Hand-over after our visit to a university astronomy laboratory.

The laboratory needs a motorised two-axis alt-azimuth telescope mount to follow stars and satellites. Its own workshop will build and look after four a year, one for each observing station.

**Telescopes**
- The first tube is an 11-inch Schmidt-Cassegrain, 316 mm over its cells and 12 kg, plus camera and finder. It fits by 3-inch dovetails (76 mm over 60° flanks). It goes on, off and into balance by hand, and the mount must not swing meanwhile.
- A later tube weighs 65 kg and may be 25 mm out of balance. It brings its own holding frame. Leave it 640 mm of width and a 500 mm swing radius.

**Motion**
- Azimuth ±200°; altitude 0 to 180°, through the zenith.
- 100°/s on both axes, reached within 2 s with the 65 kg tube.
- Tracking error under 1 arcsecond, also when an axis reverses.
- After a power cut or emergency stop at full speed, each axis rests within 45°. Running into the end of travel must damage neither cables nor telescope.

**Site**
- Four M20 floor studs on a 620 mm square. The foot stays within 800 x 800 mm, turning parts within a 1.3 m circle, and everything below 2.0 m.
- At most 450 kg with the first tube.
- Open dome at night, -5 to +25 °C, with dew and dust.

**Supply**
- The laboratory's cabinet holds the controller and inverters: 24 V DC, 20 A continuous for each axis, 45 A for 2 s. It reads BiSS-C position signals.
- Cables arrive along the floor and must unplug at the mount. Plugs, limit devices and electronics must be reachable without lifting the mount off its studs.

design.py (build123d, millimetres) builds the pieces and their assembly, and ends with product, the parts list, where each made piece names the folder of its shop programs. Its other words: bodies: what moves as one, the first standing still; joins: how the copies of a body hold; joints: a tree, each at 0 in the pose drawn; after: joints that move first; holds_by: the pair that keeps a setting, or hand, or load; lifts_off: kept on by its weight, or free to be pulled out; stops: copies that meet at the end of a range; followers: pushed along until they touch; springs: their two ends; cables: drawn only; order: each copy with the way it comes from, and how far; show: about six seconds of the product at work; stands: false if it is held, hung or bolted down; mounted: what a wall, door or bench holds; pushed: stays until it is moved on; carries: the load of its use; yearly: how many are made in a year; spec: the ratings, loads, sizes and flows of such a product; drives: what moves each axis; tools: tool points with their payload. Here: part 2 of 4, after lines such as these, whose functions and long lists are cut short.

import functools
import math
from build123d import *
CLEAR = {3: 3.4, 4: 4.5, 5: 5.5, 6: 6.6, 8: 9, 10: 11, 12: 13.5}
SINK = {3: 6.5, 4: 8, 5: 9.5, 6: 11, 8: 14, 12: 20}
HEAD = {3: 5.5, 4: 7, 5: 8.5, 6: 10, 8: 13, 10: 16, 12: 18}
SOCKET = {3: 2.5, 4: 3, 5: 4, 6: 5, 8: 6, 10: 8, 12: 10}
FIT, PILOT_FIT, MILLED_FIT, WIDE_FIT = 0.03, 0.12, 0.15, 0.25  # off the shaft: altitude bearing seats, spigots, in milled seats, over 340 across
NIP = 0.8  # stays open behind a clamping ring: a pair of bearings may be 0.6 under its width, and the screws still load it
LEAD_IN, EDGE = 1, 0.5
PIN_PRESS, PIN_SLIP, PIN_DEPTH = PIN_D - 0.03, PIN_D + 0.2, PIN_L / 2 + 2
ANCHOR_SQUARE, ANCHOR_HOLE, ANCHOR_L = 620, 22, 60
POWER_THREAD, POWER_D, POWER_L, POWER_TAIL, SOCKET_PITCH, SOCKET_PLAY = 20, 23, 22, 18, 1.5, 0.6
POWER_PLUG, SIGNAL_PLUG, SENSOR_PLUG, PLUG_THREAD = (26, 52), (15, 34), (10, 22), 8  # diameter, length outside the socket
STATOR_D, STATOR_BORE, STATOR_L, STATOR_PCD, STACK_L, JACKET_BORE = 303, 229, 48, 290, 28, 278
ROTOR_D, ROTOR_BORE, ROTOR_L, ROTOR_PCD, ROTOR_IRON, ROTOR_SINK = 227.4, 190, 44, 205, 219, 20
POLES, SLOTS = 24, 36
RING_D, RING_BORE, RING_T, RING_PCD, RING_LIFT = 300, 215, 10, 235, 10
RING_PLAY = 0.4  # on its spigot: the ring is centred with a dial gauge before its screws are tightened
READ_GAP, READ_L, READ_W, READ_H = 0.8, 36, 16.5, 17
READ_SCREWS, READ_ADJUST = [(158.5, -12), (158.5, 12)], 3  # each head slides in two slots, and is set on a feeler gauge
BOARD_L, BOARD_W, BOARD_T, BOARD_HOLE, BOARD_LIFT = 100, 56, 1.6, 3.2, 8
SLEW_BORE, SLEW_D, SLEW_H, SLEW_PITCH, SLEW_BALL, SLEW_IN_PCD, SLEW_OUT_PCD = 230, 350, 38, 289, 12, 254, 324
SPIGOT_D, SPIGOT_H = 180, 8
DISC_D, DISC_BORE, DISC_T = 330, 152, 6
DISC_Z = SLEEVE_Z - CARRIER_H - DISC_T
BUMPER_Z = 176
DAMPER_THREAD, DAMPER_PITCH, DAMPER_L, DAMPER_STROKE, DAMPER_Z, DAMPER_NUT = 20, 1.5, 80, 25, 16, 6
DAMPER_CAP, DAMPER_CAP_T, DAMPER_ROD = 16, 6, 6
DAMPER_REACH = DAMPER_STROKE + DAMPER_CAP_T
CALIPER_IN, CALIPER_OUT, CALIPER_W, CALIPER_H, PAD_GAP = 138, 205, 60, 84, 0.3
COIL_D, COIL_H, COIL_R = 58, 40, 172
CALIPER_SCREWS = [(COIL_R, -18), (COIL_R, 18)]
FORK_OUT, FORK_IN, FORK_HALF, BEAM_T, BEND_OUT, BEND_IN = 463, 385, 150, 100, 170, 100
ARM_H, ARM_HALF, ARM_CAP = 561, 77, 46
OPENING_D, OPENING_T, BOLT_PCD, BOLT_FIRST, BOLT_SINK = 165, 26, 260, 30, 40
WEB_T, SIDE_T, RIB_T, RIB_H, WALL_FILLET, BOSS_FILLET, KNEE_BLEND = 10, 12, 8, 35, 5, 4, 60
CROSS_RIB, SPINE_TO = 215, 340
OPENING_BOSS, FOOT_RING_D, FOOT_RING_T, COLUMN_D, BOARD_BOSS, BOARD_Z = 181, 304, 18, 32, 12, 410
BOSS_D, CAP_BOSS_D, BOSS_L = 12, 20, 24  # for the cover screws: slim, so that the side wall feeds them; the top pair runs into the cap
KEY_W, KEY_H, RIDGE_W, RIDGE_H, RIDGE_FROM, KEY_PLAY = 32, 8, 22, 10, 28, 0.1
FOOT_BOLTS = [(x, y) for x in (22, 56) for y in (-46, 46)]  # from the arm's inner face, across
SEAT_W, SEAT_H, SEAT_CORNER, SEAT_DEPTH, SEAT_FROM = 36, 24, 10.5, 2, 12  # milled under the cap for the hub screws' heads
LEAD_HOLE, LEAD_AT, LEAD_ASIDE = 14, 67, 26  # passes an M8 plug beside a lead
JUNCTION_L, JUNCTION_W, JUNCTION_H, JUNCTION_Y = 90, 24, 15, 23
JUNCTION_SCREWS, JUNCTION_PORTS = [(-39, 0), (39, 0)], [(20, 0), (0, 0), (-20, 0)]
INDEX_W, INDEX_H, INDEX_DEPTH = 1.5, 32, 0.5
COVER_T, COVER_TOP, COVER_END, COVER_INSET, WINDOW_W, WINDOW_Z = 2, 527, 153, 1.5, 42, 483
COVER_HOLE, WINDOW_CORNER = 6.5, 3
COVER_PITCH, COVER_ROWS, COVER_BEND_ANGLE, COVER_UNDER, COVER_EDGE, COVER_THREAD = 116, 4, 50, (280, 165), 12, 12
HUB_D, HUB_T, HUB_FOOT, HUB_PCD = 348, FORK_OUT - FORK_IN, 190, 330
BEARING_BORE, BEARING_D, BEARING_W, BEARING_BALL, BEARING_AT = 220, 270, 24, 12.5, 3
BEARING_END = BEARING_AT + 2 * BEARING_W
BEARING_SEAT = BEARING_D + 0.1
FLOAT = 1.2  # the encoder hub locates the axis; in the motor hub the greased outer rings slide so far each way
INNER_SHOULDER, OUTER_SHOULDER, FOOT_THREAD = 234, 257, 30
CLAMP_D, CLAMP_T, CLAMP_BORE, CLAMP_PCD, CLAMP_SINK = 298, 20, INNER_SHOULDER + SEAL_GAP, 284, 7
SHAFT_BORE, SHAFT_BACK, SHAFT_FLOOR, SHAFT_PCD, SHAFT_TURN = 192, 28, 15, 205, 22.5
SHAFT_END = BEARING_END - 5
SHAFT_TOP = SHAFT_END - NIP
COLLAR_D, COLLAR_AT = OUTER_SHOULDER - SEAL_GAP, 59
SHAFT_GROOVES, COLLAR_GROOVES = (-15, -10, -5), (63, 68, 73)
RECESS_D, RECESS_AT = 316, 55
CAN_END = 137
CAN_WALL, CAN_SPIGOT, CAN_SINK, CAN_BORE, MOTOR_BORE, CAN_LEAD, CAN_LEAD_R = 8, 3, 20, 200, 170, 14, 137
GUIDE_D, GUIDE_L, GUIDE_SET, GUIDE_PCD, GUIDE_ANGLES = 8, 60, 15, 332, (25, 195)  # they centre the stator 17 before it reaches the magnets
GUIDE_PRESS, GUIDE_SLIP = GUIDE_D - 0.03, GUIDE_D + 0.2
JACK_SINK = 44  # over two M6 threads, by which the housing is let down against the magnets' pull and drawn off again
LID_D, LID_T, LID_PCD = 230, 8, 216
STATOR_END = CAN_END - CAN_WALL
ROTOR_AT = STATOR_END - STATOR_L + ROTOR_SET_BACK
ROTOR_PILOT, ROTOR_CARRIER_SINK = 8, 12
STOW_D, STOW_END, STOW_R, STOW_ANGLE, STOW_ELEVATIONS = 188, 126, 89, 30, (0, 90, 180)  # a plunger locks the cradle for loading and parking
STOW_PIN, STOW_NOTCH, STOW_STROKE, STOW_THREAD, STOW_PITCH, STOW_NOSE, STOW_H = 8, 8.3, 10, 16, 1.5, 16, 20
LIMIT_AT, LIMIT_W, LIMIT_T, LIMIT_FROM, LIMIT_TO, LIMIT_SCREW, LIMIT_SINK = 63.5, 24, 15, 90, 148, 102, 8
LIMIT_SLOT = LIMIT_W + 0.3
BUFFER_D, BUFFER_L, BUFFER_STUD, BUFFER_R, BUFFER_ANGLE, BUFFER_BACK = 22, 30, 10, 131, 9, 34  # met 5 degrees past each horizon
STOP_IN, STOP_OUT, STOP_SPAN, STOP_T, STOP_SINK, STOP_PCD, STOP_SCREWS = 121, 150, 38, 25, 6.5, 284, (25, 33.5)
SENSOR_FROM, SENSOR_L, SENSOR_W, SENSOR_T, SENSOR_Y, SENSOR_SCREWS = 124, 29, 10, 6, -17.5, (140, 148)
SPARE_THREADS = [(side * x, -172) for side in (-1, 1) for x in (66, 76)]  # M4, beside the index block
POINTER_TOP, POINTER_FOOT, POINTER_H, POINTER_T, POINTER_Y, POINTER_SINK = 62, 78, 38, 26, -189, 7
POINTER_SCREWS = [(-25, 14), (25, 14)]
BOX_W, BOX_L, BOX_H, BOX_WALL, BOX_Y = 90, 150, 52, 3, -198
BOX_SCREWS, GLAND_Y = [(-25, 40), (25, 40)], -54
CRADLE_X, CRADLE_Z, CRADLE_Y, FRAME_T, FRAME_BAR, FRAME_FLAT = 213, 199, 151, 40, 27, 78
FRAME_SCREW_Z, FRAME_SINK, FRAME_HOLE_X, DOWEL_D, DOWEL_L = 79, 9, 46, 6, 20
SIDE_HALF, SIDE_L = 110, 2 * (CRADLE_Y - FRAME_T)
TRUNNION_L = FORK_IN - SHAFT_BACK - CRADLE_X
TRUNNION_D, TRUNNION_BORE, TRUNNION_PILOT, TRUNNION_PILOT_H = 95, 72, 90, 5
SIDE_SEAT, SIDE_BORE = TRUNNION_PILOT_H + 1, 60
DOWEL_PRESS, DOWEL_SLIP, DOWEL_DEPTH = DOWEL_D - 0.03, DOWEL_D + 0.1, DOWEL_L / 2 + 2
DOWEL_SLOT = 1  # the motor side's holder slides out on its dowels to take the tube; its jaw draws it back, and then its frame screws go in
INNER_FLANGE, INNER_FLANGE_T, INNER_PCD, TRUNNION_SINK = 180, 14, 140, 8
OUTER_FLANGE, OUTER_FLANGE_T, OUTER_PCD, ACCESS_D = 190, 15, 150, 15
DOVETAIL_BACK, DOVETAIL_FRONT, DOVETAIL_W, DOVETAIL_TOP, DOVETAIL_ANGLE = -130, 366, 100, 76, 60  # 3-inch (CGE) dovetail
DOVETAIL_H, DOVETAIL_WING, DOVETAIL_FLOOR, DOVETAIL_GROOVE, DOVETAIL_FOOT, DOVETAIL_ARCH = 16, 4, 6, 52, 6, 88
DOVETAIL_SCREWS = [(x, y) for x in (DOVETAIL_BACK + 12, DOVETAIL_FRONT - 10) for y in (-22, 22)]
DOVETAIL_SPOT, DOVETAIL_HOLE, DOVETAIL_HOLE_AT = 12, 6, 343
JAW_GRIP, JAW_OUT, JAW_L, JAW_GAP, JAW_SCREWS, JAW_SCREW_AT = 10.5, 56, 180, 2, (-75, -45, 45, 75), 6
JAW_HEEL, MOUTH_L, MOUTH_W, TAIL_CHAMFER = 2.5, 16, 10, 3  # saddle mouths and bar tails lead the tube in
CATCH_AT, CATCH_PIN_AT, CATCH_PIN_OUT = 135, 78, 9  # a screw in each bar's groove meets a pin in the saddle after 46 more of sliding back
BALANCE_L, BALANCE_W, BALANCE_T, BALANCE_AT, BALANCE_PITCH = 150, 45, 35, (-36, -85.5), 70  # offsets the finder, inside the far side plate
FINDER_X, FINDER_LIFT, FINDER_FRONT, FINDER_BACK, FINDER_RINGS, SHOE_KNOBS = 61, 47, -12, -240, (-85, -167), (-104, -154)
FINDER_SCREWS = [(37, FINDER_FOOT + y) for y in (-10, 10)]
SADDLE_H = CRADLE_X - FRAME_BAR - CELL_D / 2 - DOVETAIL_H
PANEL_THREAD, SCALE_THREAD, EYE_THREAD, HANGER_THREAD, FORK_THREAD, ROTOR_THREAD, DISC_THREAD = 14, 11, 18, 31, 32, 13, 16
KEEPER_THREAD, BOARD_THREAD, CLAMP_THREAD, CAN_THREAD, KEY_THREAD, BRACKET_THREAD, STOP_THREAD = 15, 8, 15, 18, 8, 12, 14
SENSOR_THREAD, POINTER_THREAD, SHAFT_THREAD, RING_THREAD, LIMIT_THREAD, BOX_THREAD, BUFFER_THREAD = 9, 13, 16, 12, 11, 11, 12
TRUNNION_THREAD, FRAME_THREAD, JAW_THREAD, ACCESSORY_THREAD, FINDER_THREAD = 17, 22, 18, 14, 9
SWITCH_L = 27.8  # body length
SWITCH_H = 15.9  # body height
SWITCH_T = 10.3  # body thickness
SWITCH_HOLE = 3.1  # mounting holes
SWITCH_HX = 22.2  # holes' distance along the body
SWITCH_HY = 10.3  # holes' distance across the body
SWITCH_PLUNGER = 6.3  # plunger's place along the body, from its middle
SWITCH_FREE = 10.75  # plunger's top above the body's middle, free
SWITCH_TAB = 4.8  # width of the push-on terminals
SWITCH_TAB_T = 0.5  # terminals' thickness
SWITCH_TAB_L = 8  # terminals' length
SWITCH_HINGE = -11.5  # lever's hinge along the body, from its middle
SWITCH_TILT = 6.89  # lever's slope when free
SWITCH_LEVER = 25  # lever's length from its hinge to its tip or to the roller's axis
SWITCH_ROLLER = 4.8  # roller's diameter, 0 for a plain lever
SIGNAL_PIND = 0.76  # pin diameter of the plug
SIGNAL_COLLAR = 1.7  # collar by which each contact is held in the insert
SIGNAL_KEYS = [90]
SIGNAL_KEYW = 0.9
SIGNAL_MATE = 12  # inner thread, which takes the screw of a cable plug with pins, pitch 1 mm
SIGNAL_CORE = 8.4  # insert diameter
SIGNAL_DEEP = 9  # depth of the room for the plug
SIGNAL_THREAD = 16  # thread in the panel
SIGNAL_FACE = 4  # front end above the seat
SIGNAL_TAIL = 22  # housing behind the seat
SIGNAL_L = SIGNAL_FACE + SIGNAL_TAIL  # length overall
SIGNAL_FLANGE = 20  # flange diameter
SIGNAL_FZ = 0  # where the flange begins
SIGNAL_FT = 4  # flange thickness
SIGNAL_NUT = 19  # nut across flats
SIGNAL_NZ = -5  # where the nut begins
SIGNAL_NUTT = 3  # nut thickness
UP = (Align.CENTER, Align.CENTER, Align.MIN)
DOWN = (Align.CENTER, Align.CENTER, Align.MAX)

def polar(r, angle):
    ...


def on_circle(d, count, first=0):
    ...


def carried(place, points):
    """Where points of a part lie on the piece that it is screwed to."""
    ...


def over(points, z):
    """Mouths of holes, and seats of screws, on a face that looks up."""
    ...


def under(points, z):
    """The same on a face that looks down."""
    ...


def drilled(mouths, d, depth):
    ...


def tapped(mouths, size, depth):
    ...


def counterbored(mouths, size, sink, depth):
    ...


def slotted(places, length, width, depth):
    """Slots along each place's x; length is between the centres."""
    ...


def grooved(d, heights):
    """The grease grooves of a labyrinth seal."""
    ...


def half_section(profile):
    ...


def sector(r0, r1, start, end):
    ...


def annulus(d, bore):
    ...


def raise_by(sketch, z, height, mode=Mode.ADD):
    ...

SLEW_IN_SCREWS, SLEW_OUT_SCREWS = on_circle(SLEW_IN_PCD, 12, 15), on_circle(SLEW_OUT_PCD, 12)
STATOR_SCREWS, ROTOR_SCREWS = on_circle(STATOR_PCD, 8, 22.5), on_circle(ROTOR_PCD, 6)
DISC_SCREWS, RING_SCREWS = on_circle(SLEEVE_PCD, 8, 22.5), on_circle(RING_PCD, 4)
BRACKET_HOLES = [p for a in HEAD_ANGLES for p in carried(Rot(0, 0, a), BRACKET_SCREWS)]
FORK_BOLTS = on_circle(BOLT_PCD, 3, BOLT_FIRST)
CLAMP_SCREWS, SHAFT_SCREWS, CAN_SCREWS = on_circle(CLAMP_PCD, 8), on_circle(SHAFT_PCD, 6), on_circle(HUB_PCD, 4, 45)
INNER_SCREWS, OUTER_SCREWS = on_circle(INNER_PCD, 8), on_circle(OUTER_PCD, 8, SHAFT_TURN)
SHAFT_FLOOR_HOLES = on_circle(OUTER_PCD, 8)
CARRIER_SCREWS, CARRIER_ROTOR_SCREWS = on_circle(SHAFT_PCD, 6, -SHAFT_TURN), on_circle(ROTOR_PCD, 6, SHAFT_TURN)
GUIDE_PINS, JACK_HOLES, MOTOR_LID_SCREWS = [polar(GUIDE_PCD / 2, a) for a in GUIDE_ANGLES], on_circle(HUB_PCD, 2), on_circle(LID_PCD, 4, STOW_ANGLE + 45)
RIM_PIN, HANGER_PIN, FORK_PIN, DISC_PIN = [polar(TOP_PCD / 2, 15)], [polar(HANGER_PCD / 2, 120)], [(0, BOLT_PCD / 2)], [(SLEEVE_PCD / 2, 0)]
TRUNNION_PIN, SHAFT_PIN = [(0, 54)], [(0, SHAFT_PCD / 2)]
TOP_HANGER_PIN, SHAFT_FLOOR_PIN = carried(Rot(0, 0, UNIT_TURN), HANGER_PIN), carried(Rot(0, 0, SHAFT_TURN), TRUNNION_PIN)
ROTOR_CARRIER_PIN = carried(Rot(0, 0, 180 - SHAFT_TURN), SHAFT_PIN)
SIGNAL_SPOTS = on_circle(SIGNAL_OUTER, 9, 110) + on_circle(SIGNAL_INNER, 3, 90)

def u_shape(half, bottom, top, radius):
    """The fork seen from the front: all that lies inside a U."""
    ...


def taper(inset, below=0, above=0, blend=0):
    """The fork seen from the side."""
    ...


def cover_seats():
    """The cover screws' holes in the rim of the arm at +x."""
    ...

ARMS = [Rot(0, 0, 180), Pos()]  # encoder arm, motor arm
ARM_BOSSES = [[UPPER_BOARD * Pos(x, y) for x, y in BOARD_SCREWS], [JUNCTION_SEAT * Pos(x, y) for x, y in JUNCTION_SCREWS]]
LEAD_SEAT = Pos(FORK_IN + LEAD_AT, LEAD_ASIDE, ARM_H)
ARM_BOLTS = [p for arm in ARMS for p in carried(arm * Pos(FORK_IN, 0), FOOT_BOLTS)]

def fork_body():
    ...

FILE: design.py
@functools.cache
def fork_room():
    # The channel that opens outward and downward, less its ribs and bosses
    web_x, web_z, web_r, past = FORK_IN + WEB_T, BEAM_T - WEB_T, BEND_IN + WEB_T, 20

    def in_metal(edges):
        return [edge for edge in edges if fork_body().is_inside(edge @ 0.5)]

    bosses = [arm * seat * Pos(0, 0, 2 * past) for arm in ARMS for seat in cover_seats()]
    with BuildPart() as ribs:
        extrude(u_shape(web_x + RIB_H, web_z - RIB_H, SPINE_TO, web_r + RIB_H), RIB_T / 2, both=True)
        Box(2 * CROSS_RIB, FORK_HALF, 2 * ARM_H, mode=Mode.SUBTRACT)
        with Locations(*[(side * CROSS_RIB, 0, web_z - RIB_H) for side in (-1, 1)]):
            Box(RIB_T, 2 * FORK_HALF, BEAM_T, align=UP)
        fillet([edge for edge in ribs.edges().filter_by(Axis.Z) if edge.is_interior], WALL_FILLET)
    with BuildPart() as room:
        extrude(u_shape(FORK_OUT + past, -past, ARM_H - ARM_CAP, BEND_OUT + past), FORK_HALF, both=True)
        extrude(u_shape(web_x, web_z, 2 * ARM_H, web_r), FORK_HALF, both=True, mode=Mode.SUBTRACT)
        extrude(taper(SIDE_T, below=2 * past, blend=KNEE_BLEND), 2 * FORK_OUT, both=True, mode=Mode.INTERSECT)
        knee = room.edges().filter_by(Axis.X).filter_by_position(Axis.Z, web_z + 1, BEAM_T + WEB_T)
        fillet(in_metal(room.edges() - knee), WALL_FILLET)
        add(ribs.part, mode=Mode.SUBTRACT)
        fillet(in_metal(room.edges(Select.NEW)), BOSS_FILLET)
        for mouths, d, depth in (([Pos(0, 0, BEAM_T)], OPENING_BOSS, OPENING_T),
                                 *[(mouths, BOARD_BOSS, BOARD_LIFT + WEB_T) for mouths in ARM_BOSSES],
                                 ([Pos(0, 0, FOOT_RING_T)], FOOT_RING_D, FOOT_RING_T + 2 * past),
                                 (over(FORK_BOLTS, BEAM_T), COLUMN_D, BEAM_T),
                                 ([boss for boss in bosses if boss.position.Z > ARM_H - ARM_CAP], CAP_BOSS_D, BOSS_L + 2 * past),
                                 ([boss for boss in bosses if boss.position.Z < ARM_H - ARM_CAP], BOSS_D, BOSS_L + 2 * past)):
            with Locations(*mouths):
                Cylinder(d / 2, depth, align=DOWN, mode=Mode.SUBTRACT)
            fillet(in_metal(room.edges(Select.NEW)), BOSS_FILLET)
    return room.part


def screw_seats():
    """At the floor of the pockets under the cap of the arm at +x."""
    with BuildSketch(Plane.YZ.offset(FORK_IN + SEAT_FROM)) as seats:
        with Locations(*[(y, ARM_H - ARM_CAP + SEAT_DEPTH) for _, y in FOOT_BOLTS[:2]]):
            RectangleRounded(SEAT_W, SEAT_H, SEAT_CORNER, align=(Align.CENTER, Align.MAX))
    return seats.sketch


def make_fork():
    with BuildPart() as fork:
        add(fork_body())
        add(fork_room(), mode=Mode.SUBTRACT)
        for arm in ARMS:  # crossed keys under each hub
            with Locations(arm * Pos(FORK_IN + HUB_T / 2, 0, ARM_H)):
                with Locations((0, RIDGE_FROM), Location((0, -RIDGE_FROM, 0), (0, 0, 180))):
                    Box(RIDGE_W - KEY_PLAY, FORK_HALF, RIDGE_H - EDGE, align=(Align.CENTER, Align.MIN, Align.MIN))
                Box(2 * HUB_T, KEY_W, KEY_H + EDGE, align=DOWN, mode=Mode.SUBTRACT)
        extrude(taper(0, above=RIDGE_H), 2 * FORK_OUT, both=True, mode=Mode.INTERSECT)
        revolve(half_section([(0, FOOT_RING_T), (OPENING_D, FOOT_RING_T), (OPENING_D, BEAM_T - EDGE), (OPENING_D + 2 * EDGE, BEAM_T), (0, BEAM_T)]), mode=Mode.SUBTRACT)
        revolve(half_section([(0, -1), (SPIGOT_D + 2 * LEAD_IN + 2, -1), (SPIGOT_D, LEAD_IN), (SPIGOT_D, FOOT_RING_T), (0, FOOT_RING_T)]), mode=Mode.SUBTRACT)
        drilled(over(FORK_BOLTS, BEAM_T), CLEAR[12], BEAM_T)
        drilled(over(FORK_BOLTS[2:], BEAM_T), SINK[12], BOLT_SINK)
        drilled(over(ARM_BOLTS, ARM_H), CLEAR[8], ARM_CAP)
        for arm in ARMS:
            extrude(arm * screw_seats(), HUB_T, mode=Mode.SUBTRACT)
        drilled(under(FORK_PIN, 0), PIN_SLIP, PIN_DEPTH)
        drilled([LEAD_SEAT], LEAD_HOLE, ARM_CAP)
        tapped([arm * seat for arm in ARMS for seat in cover_seats()], 5, COVER_THREAD)
        tapped(ARM_BOSSES[0] + ARM_BOSSES[1], 3, BOARD_THREAD)
        with BuildSketch(Plane.XZ.offset(FORK_HALF)):  # index line for the scale ring
            SlotCenterToCenter(2 * INDEX_H, INDEX_W, rotation=90)
        extrude(amount=-INDEX_DEPTH, mode=Mode.SUBTRACT)
    return fork.part


def make_arm_cover():
    with BuildPart() as cover:
        extrude(u_shape(FORK_OUT + COVER_T, -COVER_T, COVER_TOP, BEND_OUT + COVER_T), FORK_HALF, both=True)
        extrude(u_shape(FORK_OUT, 0, ARM_H, BEND_OUT), FORK_HALF, both=True, mode=Mode.SUBTRACT)
        split(bisect_by=Plane.YZ.offset(COVER_END))
        extrude(taper(COVER_INSET, below=COVER_T), 2 * FORK_OUT, both=True, mode=Mode.INTERSECT)
        with BuildSketch(Plane.YZ.offset(FORK_OUT)):
            with Locations((0, WINDOW_Z)):
                RectangleRounded(WINDOW_W, ARM_H, WINDOW_CORNER, align=(Align.CENTER, Align.MIN))
        extrude(amount=COVER_T, mode=Mode.SUBTRACT)
        drilled([seat * Pos(0, 0, 2 * COVER_T) for seat in cover_seats()], COVER_HOLE, 3 * COVER_T)
    return cover.part


# ---- Altitude hubs: z runs outboard along the axis, y upward ----

HUB_BOLTS = [Plane((y, -HUB_FOOT, z), x_dir=(1, 0, 0), z_dir=(0, -1, 0)).location for z, y in FOOT_BOLTS]
LEAD_MOUTH = Pos(LEAD_ASIDE, -HUB_FOOT, LEAD_AT) * Rot(90, 0, 0)
KEY_HOLE = (0, -HUB_FOOT - KEY_H / 4)
SLOT_FROM, SLOT_CORNER = KEY_W / 2 + 4, 5
POINTER_HOLES = carried(Pos(0, POINTER_Y), POINTER_SCREWS)


def stop_place(side):
    """A buffer block on the recess's floor; the second is the first turned over."""
    flip = Pos(0, 0, STOP_T) * Rot(0, 180, 0) if side < 0 else Pos()
    return Pos(0, 0, RECESS_AT) * flip * Rot(0, 0, -BUFFER_ANGLE)


STOP_HOLES = [polar(STOP_PCD / 2, -a) for a in STOP_SCREWS]
HUB_STOP_HOLES = [p for side in (1, -1) for p in carried(stop_place(side), STOP_HOLES)]
SENSOR_HOLES = [(side * x, SENSOR_Y) for side in (1, -1) for x in SENSOR_SCREWS]
BUFFER_SEAT = Pos(BUFFER_R, -BUFFER_BACK, STOP_T / 2) * Rot(-90, 0, 0)


FLANK_ANGLE = math.degrees(math.atan2(-HUB_FOOT, ARM_HALF) + math.acos(HUB_D / 2 / math.hypot(ARM_HALF, HUB_FOOT)))  # where the foot's flank meets the round


def hub_outline():
    touch = polar(HUB_D / 2, FLANK_ANGLE)
    with BuildSketch() as outline:
        with BuildLine():
            Polyline((-touch[0], touch[1]), (-ARM_HALF, -HUB_FOOT), (ARM_HALF, -HUB_FOOT), touch)
            ThreePointArc(touch, (0, HUB_D / 2), (-touch[0], touch[1]))
        make_face()
    return outline.sketch


def hub_body(seat_depth):
    with BuildPart() as hub:
        raise_by(hub_outline(), 0, HUB_T)
        with Locations((0, -HUB_FOOT, 0)):
            Box(KEY_W - KEY_PLAY, KEY_H, HUB_T, align=(Align.CENTER, Align.MAX, Align.MIN))
        with BuildSketch(Plane.XZ.offset(HUB_FOOT)):
            with Locations(*[(side * (SLOT_FROM + ARM_HALF), HUB_T / 2) for side in (-1, 1)]):
                RectangleRounded(2 * ARM_HALF, RIDGE_W, SLOT_CORNER)
        extrude(amount=-RIDGE_H, mode=Mode.SUBTRACT)
        revolve(half_section([(0, 0), (BEARING_SEAT + 2 * LEAD_IN, 0), (BEARING_SEAT, LEAD_IN), (BEARING_SEAT, seat_depth), (OUTER_SHOULDER, seat_depth),
                              (OUTER_SHOULDER, HUB_T), (0, HUB_T)]), mode=Mode.SUBTRACT)
        tapped(HUB_BOLTS, 8, FOOT_THREAD)
        tapped(under(CLAMP_SCREWS, 0), 6, CLAMP_THREAD)
        tapped(over(CAN_SCREWS, HUB_T), 6, CAN_THREAD)
        tapped(over([KEY_HOLE], HUB_T), 4, KEY_THREAD)
    return hub.part


def make_encoder_hub():
    with BuildPart() as hub:
        add(hub_body(BEARING_END))
        tapped(over(BRACKET_HOLES, HUB_T), 5, BRACKET_THREAD)
    return hub.part


def make_motor_hub():
    with BuildPart() as hub:
        add(hub_body(BEARING_END + FLOAT))
        revolve(half_section([(0, RECESS_AT), (RECESS_D, RECESS_AT), (RECESS_D, HUB_T - EDGE), (RECESS_D + 2 * EDGE, HUB_T), (0, HUB_T)]), mode=Mode.SUBTRACT)
        tapped(over(HUB_STOP_HOLES, RECESS_AT), 6, STOP_THREAD)
        tapped(over(SENSOR_HOLES, RECESS_AT), 3, SENSOR_THREAD)
        tapped(under(POINTER_HOLES, 0), 6, POINTER_THREAD)
        tapped(under(SPARE_THREADS, 0), 4, KEY_THREAD)
        drilled(over(GUIDE_PINS, HUB_T), GUIDE_PRESS, GUIDE_SET + 2)
        drilled([LEAD_MOUTH], LEAD_HOLE, ARM_CAP)
    return hub.part


def bearing_ring_profile(face, spigot):
    return [(CLAMP_BORE, 0, EDGE), (CLAMP_BORE, -CLAMP_T, EDGE), (CLAMP_D, -CLAMP_T, EDGE), (CLAMP_D, face, EDGE), (BEARING_SEAT - MILLED_FIT, face),
            (BEARING_SEAT - MILLED_FIT, spigot, EDGE), (OUTER_SHOULDER, spigot), (OUTER_SHOULDER, 0)]


CLAMP_RING, RETAINING_RING = (-NIP, BEARING_AT), (0, BEARING_AT - FLOAT)  # face, spigot: the first bears on the outer rings, the second on the hub


def bearing_ring(face, spigot):
    with BuildPart() as ring:
        revolve(half_section(bearing_ring_profile(face, spigot)))
        counterbored(under(CLAMP_SCREWS, -CLAMP_T), 6, CLAMP_SINK, CLAMP_T)
    return ring.part


def make_clamp_ring():
    return bearing_ring(*CLAMP_RING)


def make_retaining_ring():
    return bearing_ring(*RETAINING_RING)


SHAFT_PROFILE = [(TRUNNION_PILOT, SHAFT_FLOOR - SHAFT_BACK), (TRUNNION_PILOT, -SHAFT_BACK, LEAD_IN),
                 (INNER_SHOULDER, -SHAFT_BACK, LEAD_IN), (INNER_SHOULDER, BEARING_AT, EDGE),
                 (BEARING_BORE - FIT, BEARING_AT), (BEARING_BORE - FIT, SHAFT_TOP, LEAD_IN), (SHAFT_BORE, SHAFT_TOP, EDGE), (SHAFT_BORE, SHAFT_FLOOR - SHAFT_BACK)]


def make_half_shaft():
    """Of steel, so that it keeps its fit in the inner rings on a cold night."""
    with BuildPart() as shaft:
        revolve(half_section(SHAFT_PROFILE))
        grooved(INNER_SHOULDER, SHAFT_GROOVES)
        drilled(under(SHAFT_FLOOR_PIN, -SHAFT_BACK), PIN_SLIP, SHAFT_FLOOR)
        drilled(over(SHAFT_PIN, SHAFT_TOP), PIN_PRESS, PIN_DEPTH)
        drilled(under(SHAFT_FLOOR_HOLES, -SHAFT_BACK), CLEAR[8], SHAFT_FLOOR)
        tapped(over(SHAFT_SCREWS, SHAFT_TOP), 5, SHAFT_THREAD)
    return shaft.part


RING_AT = HUB_T + RING_LIFT
ENCODER_CARRIER_PROFILE = [(SHAFT_BORE, SHAFT_END, EDGE), (BEARING_BORE - FIT, SHAFT_END, LEAD_IN), (BEARING_BORE - FIT, BEARING_END),
                           (INNER_SHOULDER, BEARING_END, EDGE), (INNER_SHOULDER, COLLAR_AT),
                           (COLLAR_D, COLLAR_AT, EDGE), (COLLAR_D, RING_AT, EDGE), (RING_BORE - RING_PLAY, RING_AT),
                           (RING_BORE - RING_PLAY, RING_AT + RING_T, EDGE), (SHAFT_BORE, RING_AT + RING_T, EDGE)]


def make_encoder_carrier():
    with BuildPart() as carrier:
        revolve(half_section(ENCODER_CARRIER_PROFILE))
        grooved(COLLAR_D, COLLAR_GROOVES)
        drilled(under(SHAFT_PIN, SHAFT_END), PIN_SLIP, PIN_DEPTH)
        drilled(over(SHAFT_SCREWS, RING_AT + RING_T), CLEAR[5], HUB_T)
        tapped(over(RING_SCREWS, RING_AT), 5, RING_THREAD)
    return carrier.part


ROTOR_CARRIER_PROFILE = [(MOTOR_BORE, SHAFT_END, EDGE), (BEARING_BORE - FIT, SHAFT_END, LEAD_IN), (BEARING_BORE - FIT, BEARING_END),
                         (INNER_SHOULDER, BEARING_END, EDGE), (INNER_SHOULDER, ROTOR_AT - 4),
                         (INNER_SHOULDER - 8, ROTOR_AT), (ROTOR_BORE - PILOT_FIT, ROTOR_AT), (ROTOR_BORE - PILOT_FIT, ROTOR_AT + ROTOR_PILOT),
                         (STOW_D, ROTOR_AT + ROTOR_PILOT + LEAD_IN), (STOW_D, STOW_END, LEAD_IN), (MOTOR_BORE, STOW_END, EDGE)]
STOW_NOTCHES = [Rot(0, 0, STOW_ANGLE - 180 + elevation) for elevation in STOW_ELEVATIONS]


def make_rotor_carrier():
    with BuildPart() as carrier:
        revolve(half_section(ROTOR_CARRIER_PROFILE))
        counterbored(over(CARRIER_SCREWS, ROTOR_AT), 5, ROTOR_CARRIER_SINK, HUB_T)
        tapped(over(CARRIER_ROTOR_SCREWS, ROTOR_AT), 5, ROTOR_THREAD)
        with Locations((0, 0, LIMIT_AT)):  # slot for the limit lug
            Box(LIMIT_TO, LIMIT_SLOT, HUB_T, align=(Align.MIN, Align.CENTER, Align.MIN), mode=Mode.SUBTRACT)
        tapped([Pos(LIMIT_SCREW, 0, LIMIT_AT)], 6, LIMIT_THREAD)
        with Locations(*[notch * Pos(STOW_R, 0, STOW_END) for notch in STOW_NOTCHES]):
            Box(2 * STOW_PIN, STOW_NOTCH, STOW_STROKE, align=DOWN, mode=Mode.SUBTRACT)
        drilled(under(ROTOR_CARRIER_PIN, SHAFT_END), PIN_SLIP, PIN_DEPTH)
    return carrier.part


CAN_BOX_HOLES = carried(Pos(0, BOX_Y), BOX_SCREWS)


def make_motor_housing():
    with BuildPart() as can:
        revolve(half_section([(CAN_BORE, STATOR_END), (STATOR_D, STATOR_END), (STATOR_D, HUB_T - CAN_SPIGOT, LEAD_IN),
                              (RECESS_D - MILLED_FIT, HUB_T - CAN_SPIGOT, EDGE), (RECESS_D - MILLED_FIT, HUB_T),
                              (HUB_D, HUB_T), (HUB_D, CAN_END, LEAD_IN), (CAN_BORE, CAN_END, LEAD_IN)]))
        counterbored(over(CAN_SCREWS, CAN_END), 6, CAN_SINK, CAN_END - HUB_T)
        drilled(over(STATOR_SCREWS, CAN_END), CLEAR[5], CAN_WALL)
        drilled([Pos(0, -CAN_LEAD_R, CAN_END)], CAN_LEAD, CAN_WALL)
        tapped(over(CAN_BOX_HOLES, CAN_END), 4, BOX_THREAD)
        drilled(over(MOTOR_LID_SCREWS, CAN_END), 5, CAN_WALL)
        drilled(under(GUIDE_PINS, HUB_T), GUIDE_SLIP, GUIDE_L - GUIDE_SET + 2)
        drilled(over(JACK_HOLES, CAN_END), SINK[6], JACK_SINK)
        drilled(over(JACK_HOLES, CAN_END), 6, CAN_END - HUB_T)
    return can.part


STOW_SEAT = Pos(*polar(STOW_R, STOW_ANGLE), LID_T)


def make_motor_lid():
    with BuildPart() as lid:
        Cylinder(LID_D / 2, LID_T, align=UP)
        drilled(over(MOTOR_LID_SCREWS, LID_T), CLEAR[5], LID_T)
        drilled([STOW_SEAT], STOW_THREAD, LID_T)
    return lid.part


def limit_outline():
    with BuildSketch() as outline:
        with Locations((LIMIT_FROM, 0)):
            RectangleRounded(LIMIT_TO - LIMIT_FROM, LIMIT_W, 2, align=(Align.MIN, Align.CENTER))
    return outline.sketch


def make_limit_lug():
    with BuildPart() as lug:
        extrude(limit_outline(), LIMIT_T)
        counterbored([Pos(LIMIT_SCREW, 0, LIMIT_T)], 6, LIMIT_SINK, LIMIT_T)
    return lug.part


def stop_outline():
    with BuildSketch() as outline:
        add(sector(STOP_IN, STOP_OUT, -STOP_SPAN, 0))
        Rectangle(RECESS_D, 2 * BUFFER_BACK, mode=Mode.SUBTRACT)
    return outline.sketch


def make_buffer_block():
    with BuildPart() as block:
        raise_by(stop_outline(), 0, STOP_T)
        counterbored(over(STOP_HOLES, STOP_T) + under(STOP_HOLES, 0), 6, STOP_SINK, STOP_T)
        tapped([BUFFER_SEAT], 6, BUFFER_THREAD)
    return block.part


def pointer_outline():
    with BuildSketch() as outline:
        Polygon((-POINTER_FOOT / 2, 0), (POINTER_FOOT / 2, 0), (POINTER_TOP / 2, POINTER_H), (-POINTER_TOP / 2, POINTER_H), align=None)
        fillet(outline.vertices(), 2)
    return outline.sketch


def make_index_block():
    with BuildPart() as block:
        extrude(pointer_outline(), POINTER_T)
        counterbored(over(POINTER_SCREWS, POINTER_T), 6, POINTER_SINK, POINTER_T)
    return block.part


# ---- Cradle ----

TRUNNION_PROFILE = [(TRUNNION_BORE, -TRUNNION_PILOT_H, EDGE), (TRUNNION_PILOT - PILOT_FIT, -TRUNNION_PILOT_H, LEAD_IN),
                    (TRUNNION_PILOT - PILOT_FIT, 0), (INNER_FLANGE, 0, EDGE), (INNER_FLANGE, INNER_FLANGE_T),
                    (TRUNNION_D, INNER_FLANGE_T), (TRUNNION_D, TRUNNION_L - OUTER_FLANGE_T), (OUTER_FLANGE, TRUNNION_L - OUTER_FLANGE_T),
                    (OUTER_FLANGE, TRUNNION_L, EDGE),
                    (TRUNNION_PILOT - PILOT_FIT, TRUNNION_L), (TRUNNION_PILOT - PILOT_FIT, TRUNNION_L + TRUNNION_PILOT_H, LEAD_IN),
                    (TRUNNION_BORE, TRUNNION_L + TRUNNION_PILOT_H, EDGE)]


def make_trunnion():
    with BuildPart() as trunnion:
        revolve(half_section(TRUNNION_PROFILE))
        counterbored(over(INNER_SCREWS, INNER_FLANGE_T), 8, TRUNNION_SINK, INNER_FLANGE_T)
        drilled(over(OUTER_SCREWS, TRUNNION_L), 8, OUTER_FLANGE_T)
        drilled(over(INNER_SCREWS, TRUNNION_L), ACCESS_D, OUTER_FLANGE_T)  # for the key
        drilled(over(TRUNNION_PIN, TRUNNION_L), PIN_PRESS, PIN_DEPTH)
        drilled(under(TRUNNION_PIN, 0), PIN_SLIP, PIN_DEPTH)
    return trunnion.part


def flank(depth):
    """Half the dovetail's width at a depth under its top."""
    return DOVETAIL_TOP / 2 - depth / math.tan(math.radians(DOVETAIL_ANGLE))


SADDLE_Z, SADDLE_EDGE = FRAME_BAR + SADDLE_H, DOVETAIL_TOP / 2 - JAW_GAP
SIDE_ENDS = [Plane((way * SIDE_L / 2, 0, FRAME_BAR / 2), x_dir=(0, 1, 0), z_dir=(way, 0, 0)).location for way in (-1, 1)]
JAW_HOLES = [Plane((x, SADDLE_EDGE, FRAME_BAR + JAW_SCREW_AT), x_dir=(1, 0, 0), z_dir=(0, 1, 0)).location for x in JAW_SCREWS]
CATCH_PINS, CATCH_DEPTH = [(-CATCH_PIN_AT, 0), (CATCH_PIN_AT, 0)], DOWEL_L - CATCH_PIN_OUT + 2
BALANCE_SCREWS = [(-BALANCE_PITCH / 2, 0), (BALANCE_PITCH / 2, 0)]
BALANCE_HOLES = carried(Pos(*BALANCE_AT), BALANCE_SCREWS)
MOUTHS = [[(way * (SIDE_L / 2 - MOUTH_L), -flank(JAW_GRIP)), (way * SIDE_L / 2, -flank(JAW_GRIP) - MOUTH_W)] for way in (-1, 1)]


def make_side_plate():
    """z runs from the outer face toward the tube, x along the tube, y upward."""
    with BuildPart() as plate:
        Box(SIDE_L, 2 * SIDE_HALF, FRAME_BAR, align=UP)
        with BuildSketch(Plane.YZ):  # saddle with its fixed jaw
            Polygon((-JAW_OUT, FRAME_BAR), (SADDLE_EDGE, FRAME_BAR), (SADDLE_EDGE, SADDLE_Z), (-flank(0), SADDLE_Z),
                    (-flank(JAW_GRIP), SADDLE_Z + JAW_GRIP), (-JAW_OUT, SADDLE_Z + JAW_GRIP), align=None)
        extrude(amount=SIDE_L / 2, both=True)
        with BuildSketch(Plane.XY.offset(SADDLE_Z)):
            for start, end in MOUTHS:
                Polygon(*(start, end, (end[0], start[1]))[::1 if end[0] > 0 else -1], align=None)
        extrude(amount=JAW_GRIP, mode=Mode.SUBTRACT)
        revolve(half_section([(0, 0), (TRUNNION_PILOT + 2 * LEAD_IN, 0), (TRUNNION_PILOT, LEAD_IN), (TRUNNION_PILOT, SIDE_SEAT), (SIDE_BORE, SIDE_SEAT),
                              (SIDE_BORE, SADDLE_Z), (0, SADDLE_Z)]), mode=Mode.SUBTRACT)
        tapped(under(INNER_SCREWS, 0), 8, TRUNNION_THREAD)
        tapped([end * Pos(side * FRAME_SCREW_Z, 0) for end in SIDE_ENDS for side in (-1, 1)], 8, FRAME_THREAD)
        drilled(SIDE_ENDS, DOWEL_PRESS, DOWEL_DEPTH)
        tapped(JAW_HOLES, 6, JAW_THREAD)
        drilled(under(TRUNNION_PIN, 0), PIN_PRESS, PIN_DEPTH)
        drilled(over(CATCH_PINS, SADDLE_Z), DOWEL_PRESS, CATCH_DEPTH)
        tapped(over(BALANCE_HOLES, FRAME_BAR), 8, TRUNNION_THREAD)
    return plate.part


def make_counterweight():
    with BuildPart() as weight:
        Box(BALANCE_L, BALANCE_W, BALANCE_T, align=UP)
        drilled(over(BALANCE_SCREWS, BALANCE_T), CLEAR[8], BALANCE_T)
    return weight.part


def jaw_section():
    with BuildSketch(Plane.YZ) as section:  # the jaw rocks on its heel, and its flank draws the bar onto the saddle
        Polygon((flank(0), FRAME_BAR + JAW_HEEL), (SADDLE_EDGE, FRAME_BAR + JAW_HEEL), (SADDLE_EDGE, FRAME_BAR), (JAW_OUT, FRAME_BAR),
                (JAW_OUT, SADDLE_Z + JAW_GRIP), (flank(JAW_GRIP), SADDLE_Z + JAW_GRIP), (flank(0), SADDLE_Z), align=None)
    return section.sketch


JAW_SEATS = [hole * Pos(0, 0, JAW_OUT - SADDLE_EDGE) for hole in JAW_HOLES]


def make_clamp_jaw():
    with BuildPart() as jaw:
        extrude(jaw_section(), JAW_L / 2, both=True)
        drilled(JAW_SEATS, CLEAR[6], JAW_OUT - SADDLE_EDGE)
    return jaw.part

def frame_outline(inset=0):
    corners = [(CRADLE_X, SIDE_HALF), (FRAME_FLAT, CRADLE_Z)]
    half = corners + [(-x, y) for x, y in corners[::-1]]
    with BuildSketch() as outline:
        Polygon(*half, *[(-x, -y) for x, y in half], align=None)
        if inset:
            offset(amount=-inset, kind=Kind.INTERSECTION)
            fillet(outline.vertices(), 11)
    return outline.sketch


FRAME_DOWELS = [(side * (CRADLE_X - FRAME_BAR / 2), 0) for side in (-1, 1)]
FRAME_SCREWS = [(x, side * FRAME_SCREW_Z) for x, _ in FRAME_DOWELS for side in (-1, 1)]
FINDER_HOLES = [Pos(x - FINDER_X, CRADLE_Z, -y - SIDE_L / 2) * Rot(-90, 0, 0) for x, y in FINDER_SCREWS]


def accessory_holes():
    """Tapped holes in the frame's flats and slopes."""
    slope = Vector(CRADLE_Z - SIDE_HALF, CRADLE_X - FRAME_FLAT).normalized()
    spots = [(FRAME_HOLE_X, CRADLE_Z, 0, 1), ((CRADLE_X + FRAME_FLAT) / 2, (CRADLE_Z + SIDE_HALF) / 2, slope.X, slope.Y)]
    return [Plane((i * x, j * y, FRAME_T / 2), x_dir=(0, 0, 1), z_dir=(i * u, j * v, 0)).location for x, y, u, v in spots for i in (-1, 1) for j in (-1, 1)]


def make_cradle_frame():
    with BuildPart() as frame:
        raise_by(frame_outline(), 0, FRAME_T)
        raise_by(frame_outline(FRAME_BAR), 0, FRAME_T, Mode.SUBTRACT)
        counterbored(over(FRAME_SCREWS, FRAME_T), 8, FRAME_SINK, FRAME_T)
        slotted(under(FRAME_DOWELS, 0), DOWEL_SLOT, DOWEL_SLIP, DOWEL_DEPTH)
        tapped(FINDER_HOLES, 4, FINDER_THREAD)
        tapped(accessory_holes(), 8, ACCESSORY_THREAD)
    return frame.part


def make_dovetail_bar():
    """x runs forward along the tube, z outward from the cells' pads."""
    side = [(DOVETAIL_ARCH / 2, 0), (DOVETAIL_ARCH / 2, -DOVETAIL_FOOT), (DOVETAIL_W / 2, -DOVETAIL_FOOT),
            (DOVETAIL_W / 2, DOVETAIL_WING), (flank(DOVETAIL_H - DOVETAIL_WING), DOVETAIL_WING),
            (flank(0), DOVETAIL_H), (DOVETAIL_GROOVE / 2, DOVETAIL_H), (DOVETAIL_GROOVE / 2, DOVETAIL_FLOOR)]
    with BuildPart() as bar:
        with BuildSketch(Plane.YZ.offset(DOVETAIL_BACK)):
            Polygon(*side, *[(-y, z) for y, z in side[::-1]], align=None)
        extrude(amount=DOVETAIL_FRONT - DOVETAIL_BACK, dir=(1, 0, 0))
        with BuildSketch(Plane.XZ):  # lead-in over the tail's top
            with Locations((DOVETAIL_BACK, DOVETAIL_H)):
                RegularPolygon(TAIL_CHAMFER, 4)
        extrude(amount=DOVETAIL_W / 2, both=True, mode=Mode.SUBTRACT)
        with BuildSketch(Plane.XY.offset(DOVETAIL_WING)):  # and at its two corners
            with Locations(*[(DOVETAIL_BACK, side * flank(0)) for side in (-1, 1)]):
                RegularPolygon(TAIL_CHAMFER, 4)
        extrude(amount=DOVETAIL_H, mode=Mode.SUBTRACT)
        drilled([Pos(CATCH_AT, 0, DOVETAIL_FLOOR)], 6, DOVETAIL_FLOOR)
        drilled(over(DOVETAIL_SCREWS, DOVETAIL_H), DOVETAIL_SPOT, DOVETAIL_H - DOVETAIL_FLOOR)
        drilled(over(DOVETAIL_SCREWS, DOVETAIL_FLOOR), CLEAR[5], DOVETAIL_FLOOR)
        drilled([Pos(DOVETAIL_HOLE_AT, 0, DOVETAIL_FLOOR)], DOVETAIL_HOLE, DOVETAIL_FLOOR)
    return bar.part


# ---- Bought: fasteners ----

@functools.cache
def make_cap_screw(size, length):
    with BuildPart() as screw:
        revolve(half_section([(0, -length), (size, -length, size / 10), (size, 0), (HEAD[size], 0), (HEAD[size], size, size / 10), (0, size)]))
        with BuildSketch(Plane.XY.offset(size)):
            RegularPolygon(SOCKET[size] / 2, 6, major_radius=False)
        extrude(amount=-0.55 * size, mode=Mode.SUBTRACT)
    return screw.part


@functools.cache
def make_button_screw(size, length):
    with BuildPart() as screw:
        revolve(half_section([(0, -length), (size, -length, size / 10), (size, 0), (1.9 * size, 0), (1.9 * size, 0.1 * size),
                              (1.5 * size, 0.38 * size), (0.8 * size, 0.55 * size), (0, 0.55 * size)]))
        with BuildSketch(Plane.XY.offset(0.55 * size)):
            RegularPolygon(0.3 * size, 6, major_radius=False)
        extrude(amount=-0.35 * size, mode=Mode.SUBTRACT)
    return screw.part


def make_hexagon_bolt(size, length, flats, height):
    with BuildPart() as bolt:
        with BuildSketch():
            RegularPolygon(flats / 2, 6, major_radius=False)
        extrude(amount=height)
        Cylinder(size / 2, length, align=DOWN)
    return bolt.part


def make_nut(size, flats, height):
    with BuildPart() as nut:
        with BuildSketch():
            RegularPolygon(flats / 2, 6, major_radius=False)
        extrude(amount=height)
        bevel = min(flats / 10, height / 4)
        revolve(half_section([(size, 0), (1.2 * flats, 0, bevel), (1.2 * flats, height, bevel), (size, height)]), mode=Mode.INTERSECT)
    return nut.part


@functools.cache
def make_washer(bore, d, thickness):
    with BuildPart() as washer:
        extrude(annulus(d, bore), thickness)
    return washer.part


def make_pin(d, length):
    with BuildPart() as pin:
        Cylinder(d / 2, length, align=UP)
        chamfer(pin.edges().filter_by(GeomType.CIRCLE), d / 10)
    return pin.part


def make_anchor_stud():
    with BuildPart() as stud:  # drawn from the floor up
        Cylinder(10, ANCHOR_L, align=DOWN)
        chamfer(stud.edges().sort_by(Axis.Z)[-1], 1.5)
    return stud.part


# ---- Bought: motors, bearings, encoders, brake ----

def make_stator():
    """Laminations in an aluminium jacket; the tapped face lies at z = 0."""
    end = (STATOR_L - STACK_L) / 2
    with BuildPart() as stator:
        revolve(half_section([(JACKET_BORE, 0), (STATOR_D - MILLED_FIT, 0, LEAD_IN), (STATOR_D - MILLED_FIT, -STATOR_L, LEAD_IN),
                              (JACKET_BORE, -STATOR_L), (JACKET_BORE, end - STATOR_L),
                              (STATOR_BORE, end - STATOR_L), (STATOR_BORE, -end), (JACKET_BORE, -end)]))
        with Locations((0, 0, -STATOR_L / 2)):
            with PolarLocations(STATOR_BORE / 2, SLOTS, 180 / SLOTS):
                Box(4, 3, STACK_L, mode=Mode.SUBTRACT)
        drilled(over(STATOR_SCREWS, 0), 5, 15)
    return stator.part


def make_end_winding():
    with BuildPart() as winding:
        extrude(annulus(JACKET_BORE - 4, JACKET_BORE - 12), 4)
        with BuildSketch():
            with PolarLocations((STATOR_BORE + JACKET_BORE) / 4, SLOTS):
                RectangleRounded(18, 17, 4)
        extrude(amount=8)
    return winding.part


def make_rotor():
    with BuildPart() as rotor:
        revolve(half_section([(ROTOR_BORE, 0, LEAD_IN), (ROTOR_IRON, 0), (ROTOR_IRON, ROTOR_L), (ROTOR_BORE, ROTOR_L, LEAD_IN)]))
        for k in range(POLES):
            raise_by(sector(ROTOR_IRON / 2 - 1, ROTOR_D / 2, k * 360 / POLES + 1, (k + 1) * 360 / POLES - 1), (ROTOR_L - STACK_L) / 2, STACK_L)
        counterbored(over(ROTOR_SCREWS, ROTOR_L), 5, ROTOR_SINK, ROTOR_L)
    return rotor.part


def race(bore, d, width, pitch, ball):
    with BuildSketch(Plane.XZ) as section:
        with Locations(((bore + d) / 4, width / 2)):
            Rectangle((d - bore) / 2, width)
        chamfer(section.vertices(), LEAD_IN)
        with Locations((pitch / 2, width / 2)):
            Circle(0.52 * ball, mode=Mode.SUBTRACT)
    return section.sketch


def make_slew_outer_ring():
    with BuildPart() as ring:
        revolve(race(SLEW_PITCH + 5, SLEW_D - WIDE_FIT, SLEW_H, SLEW_PITCH, SLEW_BALL))
        drilled(over(SLEW_OUT_SCREWS, SLEW_H), 8, SLEW_H)
    return ring.part


def make_slew_inner_ring():
    with BuildPart() as ring:
        revolve(race(SLEW_BORE, SLEW_PITCH - 5, SLEW_H, SLEW_PITCH, SLEW_BALL))
        drilled(over(SLEW_IN_SCREWS, SLEW_H), 8, SLEW_H)
    return ring.part


def make_balls(pitch, ball, width, count):
    with BuildPart() as balls:
        raise_by(annulus(pitch + 3, pitch - 3), width / 2 - ball / 4, ball / 2)  # cage
        with Locations((0, 0, width / 2)):
            with PolarLocations(pitch / 2, count):
                Sphere(ball / 2, rotation=(0, 0, 90))
    return balls.part


BEARING_PITCH = (BEARING_BORE + BEARING_D) / 2


def make_bearing_outer_ring():
    with BuildPart() as ring:
        revolve(race(BEARING_PITCH + 0.6 * BEARING_BALL, BEARING_D, BEARING_W, BEARING_PITCH, BEARING_BALL))
    return ring.part


def make_bearing_inner_ring():
    with BuildPart() as ring:
        revolve(race(BEARING_BORE, BEARING_PITCH - 0.6 * BEARING_BALL, BEARING_W, BEARING_PITCH, BEARING_BALL))
    return ring.part


def make_encoder_ring():
    with BuildPart() as ring:
        revolve(half_section([(RING_BORE, 0, EDGE), (RING_D, 0, EDGE), (RING_D, RING_T, EDGE), (RING_BORE, RING_T, EDGE)]))
        drilled(over(on_circle(RING_PCD, 12), RING_T), CLEAR[5], RING_T)
        slotted([Rot(0, 0, a) * Pos(RING_D / 2 - 7, 0, RING_T) for a in (90, 270)], 8, 1, 0.2)  # index lines
    return ring.part


READ_R = RING_D / 2 + READ_GAP + READ_W / 2


def make_read_head():
    with BuildPart() as head:
        with Locations((READ_R, 0)):
            Box(READ_W, READ_L, READ_H, align=UP)
        fillet(head.edges().filter_by(Axis.Z), 1.5)
        drilled(over(READ_SCREWS, READ_H), CLEAR[3], READ_H)
    return head.part


def make_brake_caliper():
    """Drawn released; its springs close the pads on the disc when the coil is off."""
    slot = DISC_Z - BUMPER_Z
    with BuildPart() as caliper:
        with Locations((CALIPER_IN, 0, COIL_H)):
            Box(CALIPER_OUT - CALIPER_IN, CALIPER_W, CALIPER_H - COIL_H, align=(Align.MIN, Align.CENTER, Align.MIN))
        fillet(caliper.edges().filter_by(Axis.Z), 6)
        with Locations((0, 0, slot + DISC_T / 2)):
            Cylinder(DISC_D / 2 + 4, DISC_T + 10, mode=Mode.SUBTRACT)
        for z in (slot - 5, slot + DISC_T + PAD_GAP):
            raise_by(sector(CALIPER_IN + 3, DISC_D / 2 - 1, -8, 8), z, 5 - PAD_GAP)
        with Locations((COIL_R, 0)):
            Cylinder(COIL_D / 2, COIL_H, align=UP)
        drilled(under(CALIPER_SCREWS, 0), 8, 20)
    return caliper.part


def make_damper_body():
    """Along z from the tip of its rod."""
    with BuildPart() as body:
        revolve(half_section([(DAMPER_ROD + 0.1, DAMPER_REACH), (DAMPER_THREAD, DAMPER_REACH, LEAD_IN), (DAMPER_THREAD, DAMPER_REACH + DAMPER_L, LEAD_IN),
                              (0, DAMPER_REACH + DAMPER_L), (0, 2 * DAMPER_REACH + 4), (DAMPER_ROD + 0.1, 2 * DAMPER_REACH + 4)]))
    return body.part


def make_damper_rod():
    with BuildPart() as plunger:
        revolve(half_section([(0, 0), (DAMPER_CAP, 0, LEAD_IN), (DAMPER_CAP, DAMPER_CAP_T), (DAMPER_ROD, DAMPER_CAP_T),
                              (DAMPER_ROD, DAMPER_REACH + 9), (0, DAMPER_REACH + 9)]))
    return plunger.part


def make_switch_body():
    mid = SWITCH_T / 2
    with BuildPart() as body:
        with Locations((0, 0, mid)):
            Box(SWITCH_L, SWITCH_H, SWITCH_T)
        fillet(body.edges().filter_by(Axis.Z), 1)
        with Locations(*[(SWITCH_HINGE, SWITCH_H / 2 + 0.2, z) for z in (1.2, SWITCH_T - 1.2)]):
            Box(3, 2, 2.4)  # ears that hold the lever's pin
        with Locations((SWITCH_HINGE, SWITCH_H / 2 + 0.25, mid)):
            Cylinder(0.8, SWITCH_T - 2, mode=Mode.SUBTRACT)
        with Locations(*[(s * SWITCH_HX / 2, -s * SWITCH_HY / 2, mid) for s in (-1, 1)]):
            Cylinder(SWITCH_HOLE / 2, SWITCH_T, mode=Mode.SUBTRACT)
        with Locations((0, 0, SWITCH_T)):
            Box(14, 8, 0.5, mode=Mode.SUBTRACT)  # the sunk field for the ratings
        with Locations(Location((SWITCH_PLUNGER, SWITCH_H / 2, mid), (90, 0, 0))):
            Cylinder(2, 12, mode=Mode.SUBTRACT)
        with Locations((-9, -SWITCH_H / 2 - SWITCH_TAB_L / 2 + 0.5, mid)):
            Box(SWITCH_TAB_T, SWITCH_TAB_L + 1, SWITCH_TAB)  # common
        with Locations(*[(SWITCH_L / 2 + SWITCH_TAB_L / 2 - 0.5, y, mid) for y in (4.5, -1.5)]):
            Box(SWITCH_TAB_L + 1, SWITCH_TAB_T, SWITCH_TAB)  # normally closed, normally open
        with Locations(Location((-9, -SWITCH_H / 2 - SWITCH_TAB_L + 3, mid), (0, 90, 0))):
            Cylinder(0.8, 3, mode=Mode.SUBTRACT)
        with Locations(Location((SWITCH_L / 2 + SWITCH_TAB_L - 3, 1.5, mid), (90, 0, 0))):
            Cylinder(0.8, 9, mode=Mode.SUBTRACT)
    return body.part


def make_switch_lever():
    hinge, mid = SWITCH_H / 2 + 0.25, SWITCH_T / 2
    with BuildPart() as lever:
        with Locations((SWITCH_HINGE, hinge, mid)):
            Cylinder(0.7, SWITCH_T - 2.2)  # the pin that it swings on
        with Locations(Location((SWITCH_HINGE, hinge, mid), (0, 0, SWITCH_TILT))):
            with Locations((SWITCH_LEVER / 2, 0.65, 0)):
                Box(SWITCH_LEVER, 0.5, 4.4)
            if SWITCH_ROLLER:
                with Locations(*[(SWITCH_LEVER, 0.4 + SWITCH_ROLLER / 4 + 0.5, z) for z in (-1.95, 1.95)]):
                    Box(3, SWITCH_ROLLER / 2 + 1, 0.5)  # cheeks
                with Locations((SWITCH_LEVER, 1.2 + SWITCH_ROLLER / 2, 0)):
                    Cylinder(SWITCH_ROLLER / 2, 3.2)  # the roller, which turns on its rivet
                    Cylinder(0.8, 5)
        with Locations(Location((SWITCH_PLUNGER, SWITCH_FREE + 0.1, mid), (90, 0, 0))):
            Cylinder(1.5, 4, align=(Align.CENTER, Align.CENTER, Align.MIN))  # the plunger, which goes down with the lever
    return lever.part


def make_limit_sensor():
    with BuildPart() as sensor:
        with Locations((SENSOR_FROM, 0)):
            Box(SENSOR_L, SENSOR_W, SENSOR_T, align=(Align.MIN, Align.CENTER, Align.MIN))
        counterbored(over([(x, 0) for x in SENSOR_SCREWS], SENSOR_T), 3, 3, SENSOR_T)
    return sensor.part


def make_rubber_buffer():
    with BuildPart() as buffer:
        revolve(half_section([(0, -BUFFER_STUD), (6, -BUFFER_STUD), (6, 0), (BUFFER_D, 0), (BUFFER_D, BUFFER_L, 3), (0, BUFFER_L)]))
    return buffer.part


def make_plunger_body():
    with BuildPart() as body:
        with BuildSketch():
            RegularPolygon(9.5, 6, major_radius=False)
        extrude(amount=7)
        Cylinder(7, STOW_H, align=UP)
        Cylinder(STOW_THREAD / 2, STOW_NOSE, align=DOWN)
        drilled([Pos(0, 0, STOW_H)], STOW_PIN + 0.06, STOW_H + STOW_NOSE)
    return body.part


def make_plunger_pin():
    """Drawn pulled out; a quarter turn of the knob parks it there."""
    knob = STOW_H + STOW_STROKE
    with BuildPart() as pin:
        revolve(half_section([(0, -STOW_NOSE), (STOW_PIN, -STOW_NOSE, LEAD_IN), (STOW_PIN, knob), (16, knob), (16, knob + 9),
                              (30, knob + 12), (30, knob + 20, 2), (0, knob + 20)]))
    return pin.part


def make_frame_post():
    with BuildPart() as post:
        with BuildSketch():
            RegularPolygon(9.5, 6, major_radius=False)
        extrude(amount=10)
        revolve(half_section([(0, -12), (8, -12, EDGE), (8, 0), (17, 0), (17, 30, 1.5), (13, 30), (13, 45, LEAD_IN), (7, 45), (7, 37), (0, 37)]))
    return post.part


# ---- Bought: electrics and door fittings ----

def make_power_socket():
    with BuildPart() as socket:
        with BuildSketch():
            RegularPolygon(POWER_THREAD / 2 + 3, 6, major_radius=False)
        extrude(amount=4)
        Cylinder(POWER_D / 2, POWER_L, align=UP)
        Cylinder(POWER_THREAD / 2, POWER_TAIL, align=DOWN)
        drilled([Pos(0, 0, POWER_L)], POWER_D - 3, POWER_L - 5)
        drilled(under([(0, 0)], -POWER_TAIL), POWER_THREAD - 4, PLUG_THREAD)  # for the inner plug
        with Locations((POWER_D / 2 - 1.5, 0, 5)):
            Box(2, 2, POWER_L - 6, align=UP)  # coding key
        with Locations((0, 0, 5)):
            with PolarLocations(6, 8, 22.5):
                Cylinder(1, 10, align=UP)  # pins
    return socket.part


def make_signal_shell():
    with BuildPart() as shell:
        with Locations((0, 0, -SIGNAL_TAIL)):
            Cylinder(SIGNAL_THREAD / 2, SIGNAL_TAIL + SIGNAL_FACE, align=(Align.CENTER, Align.CENTER, Align.MIN))
        with Locations((0, 0, SIGNAL_FZ)):
            Cylinder(SIGNAL_FLANGE / 2, SIGNAL_FT, align=(Align.CENTER, Align.CENTER, Align.MIN))
        chamfer(shell.faces().sort_by(Axis.Z)[-1].edges(), 0.4)
        Cylinder(SIGNAL_MATE / 2, 3 * SIGNAL_L, mode=Mode.SUBTRACT)
    return shell.part


def make_signal_insert():
    with BuildPart() as insert:
        with Locations((0, 0, SIGNAL_FACE - SIGNAL_L / 2)):
            Cylinder(SIGNAL_MATE / 2 - 0.03, SIGNAL_L - 2 * SIGNAL_DEEP)
            Cylinder(SIGNAL_CORE / 2, SIGNAL_L - 1)
        for turn, z in [(turn, z) for turn in SIGNAL_KEYS for z in (SIGNAL_FACE, -SIGNAL_TAIL)]:  # keyways of the coding
            with Locations(Location((0, 0, z), (0, 0, turn)) * Location((SIGNAL_CORE / 2, 0, 0))):
                Box(0.7, SIGNAL_KEYW, 2 * SIGNAL_DEEP, mode=Mode.SUBTRACT)
        with Locations(*SIGNAL_SPOTS):
            Cylinder(SIGNAL_PIND / 2 + 0.23, 3 * SIGNAL_L, mode=Mode.SUBTRACT)
        with Locations(*over(SIGNAL_SPOTS, SIGNAL_FACE - SIGNAL_L / 2)):
            Cylinder(SIGNAL_COLLAR / 2 + 0.03, 2, mode=Mode.SUBTRACT)
    return insert.part


def make_signal_contacts():
    with BuildPart() as contacts:
        with BuildSketch(Plane.XY.offset(0.8 - SIGNAL_TAIL)):
            with Locations(*SIGNAL_SPOTS):
                Circle(SIGNAL_PIND / 2 + 0.2)
        extrude(amount=SIGNAL_L - 1.6)
        with Locations(*over(SIGNAL_SPOTS, SIGNAL_FACE - SIGNAL_L / 2)):
            Cylinder(SIGNAL_COLLAR / 2, 2)
        for z, depth in ((SIGNAL_FACE - 0.8, -SIGNAL_DEEP), (0.8 - SIGNAL_TAIL, SIGNAL_DEEP)):  # for the pins of both plugs
            with BuildSketch(Plane.XY.offset(z)):
                with Locations(*SIGNAL_SPOTS):
                    Circle(SIGNAL_PIND / 2 + 0.02)
            extrude(amount=depth, mode=Mode.SUBTRACT)
    return contacts.part


def make_cable_plug(d, length, thread, bore):
    """Its coupling ring screws into the socket below z = 0; pins and coding key are left out."""
    with BuildPart() as plug:
        revolve(half_section([(0, 0), (bore, 0), (bore, -PLUG_THREAD), (thread, -PLUG_THREAD, 0.3), (thread, 0), (d, 0, EDGE), (d, length / 3, EDGE),
                              (d - 1, length / 3), (d - 1, 0.75 * length), (0.8 * d, length), (0, length)]))
    return plug.part


def make_junction_box():
    with BuildPart() as box:
        with BuildSketch():
            RectangleRounded(JUNCTION_L, JUNCTION_W, 3)
        extrude(amount=JUNCTION_H)
        drilled(over(JUNCTION_SCREWS, JUNCTION_H), CLEAR[3], JUNCTION_H)
        drilled(over(JUNCTION_PORTS, JUNCTION_H), 8, PLUG_THREAD + 1)
    return box.part


def make_signal_nut():
    with BuildPart() as nut:
        with BuildSketch(Plane.XY.offset(SIGNAL_NZ)):
            RegularPolygon(SIGNAL_NUT / 2, 6, major_radius=False)
            Circle(SIGNAL_THREAD / 2 + 0.04, mode=Mode.SUBTRACT)
        extrude(amount=SIGNAL_NUTT)
    return nut.part
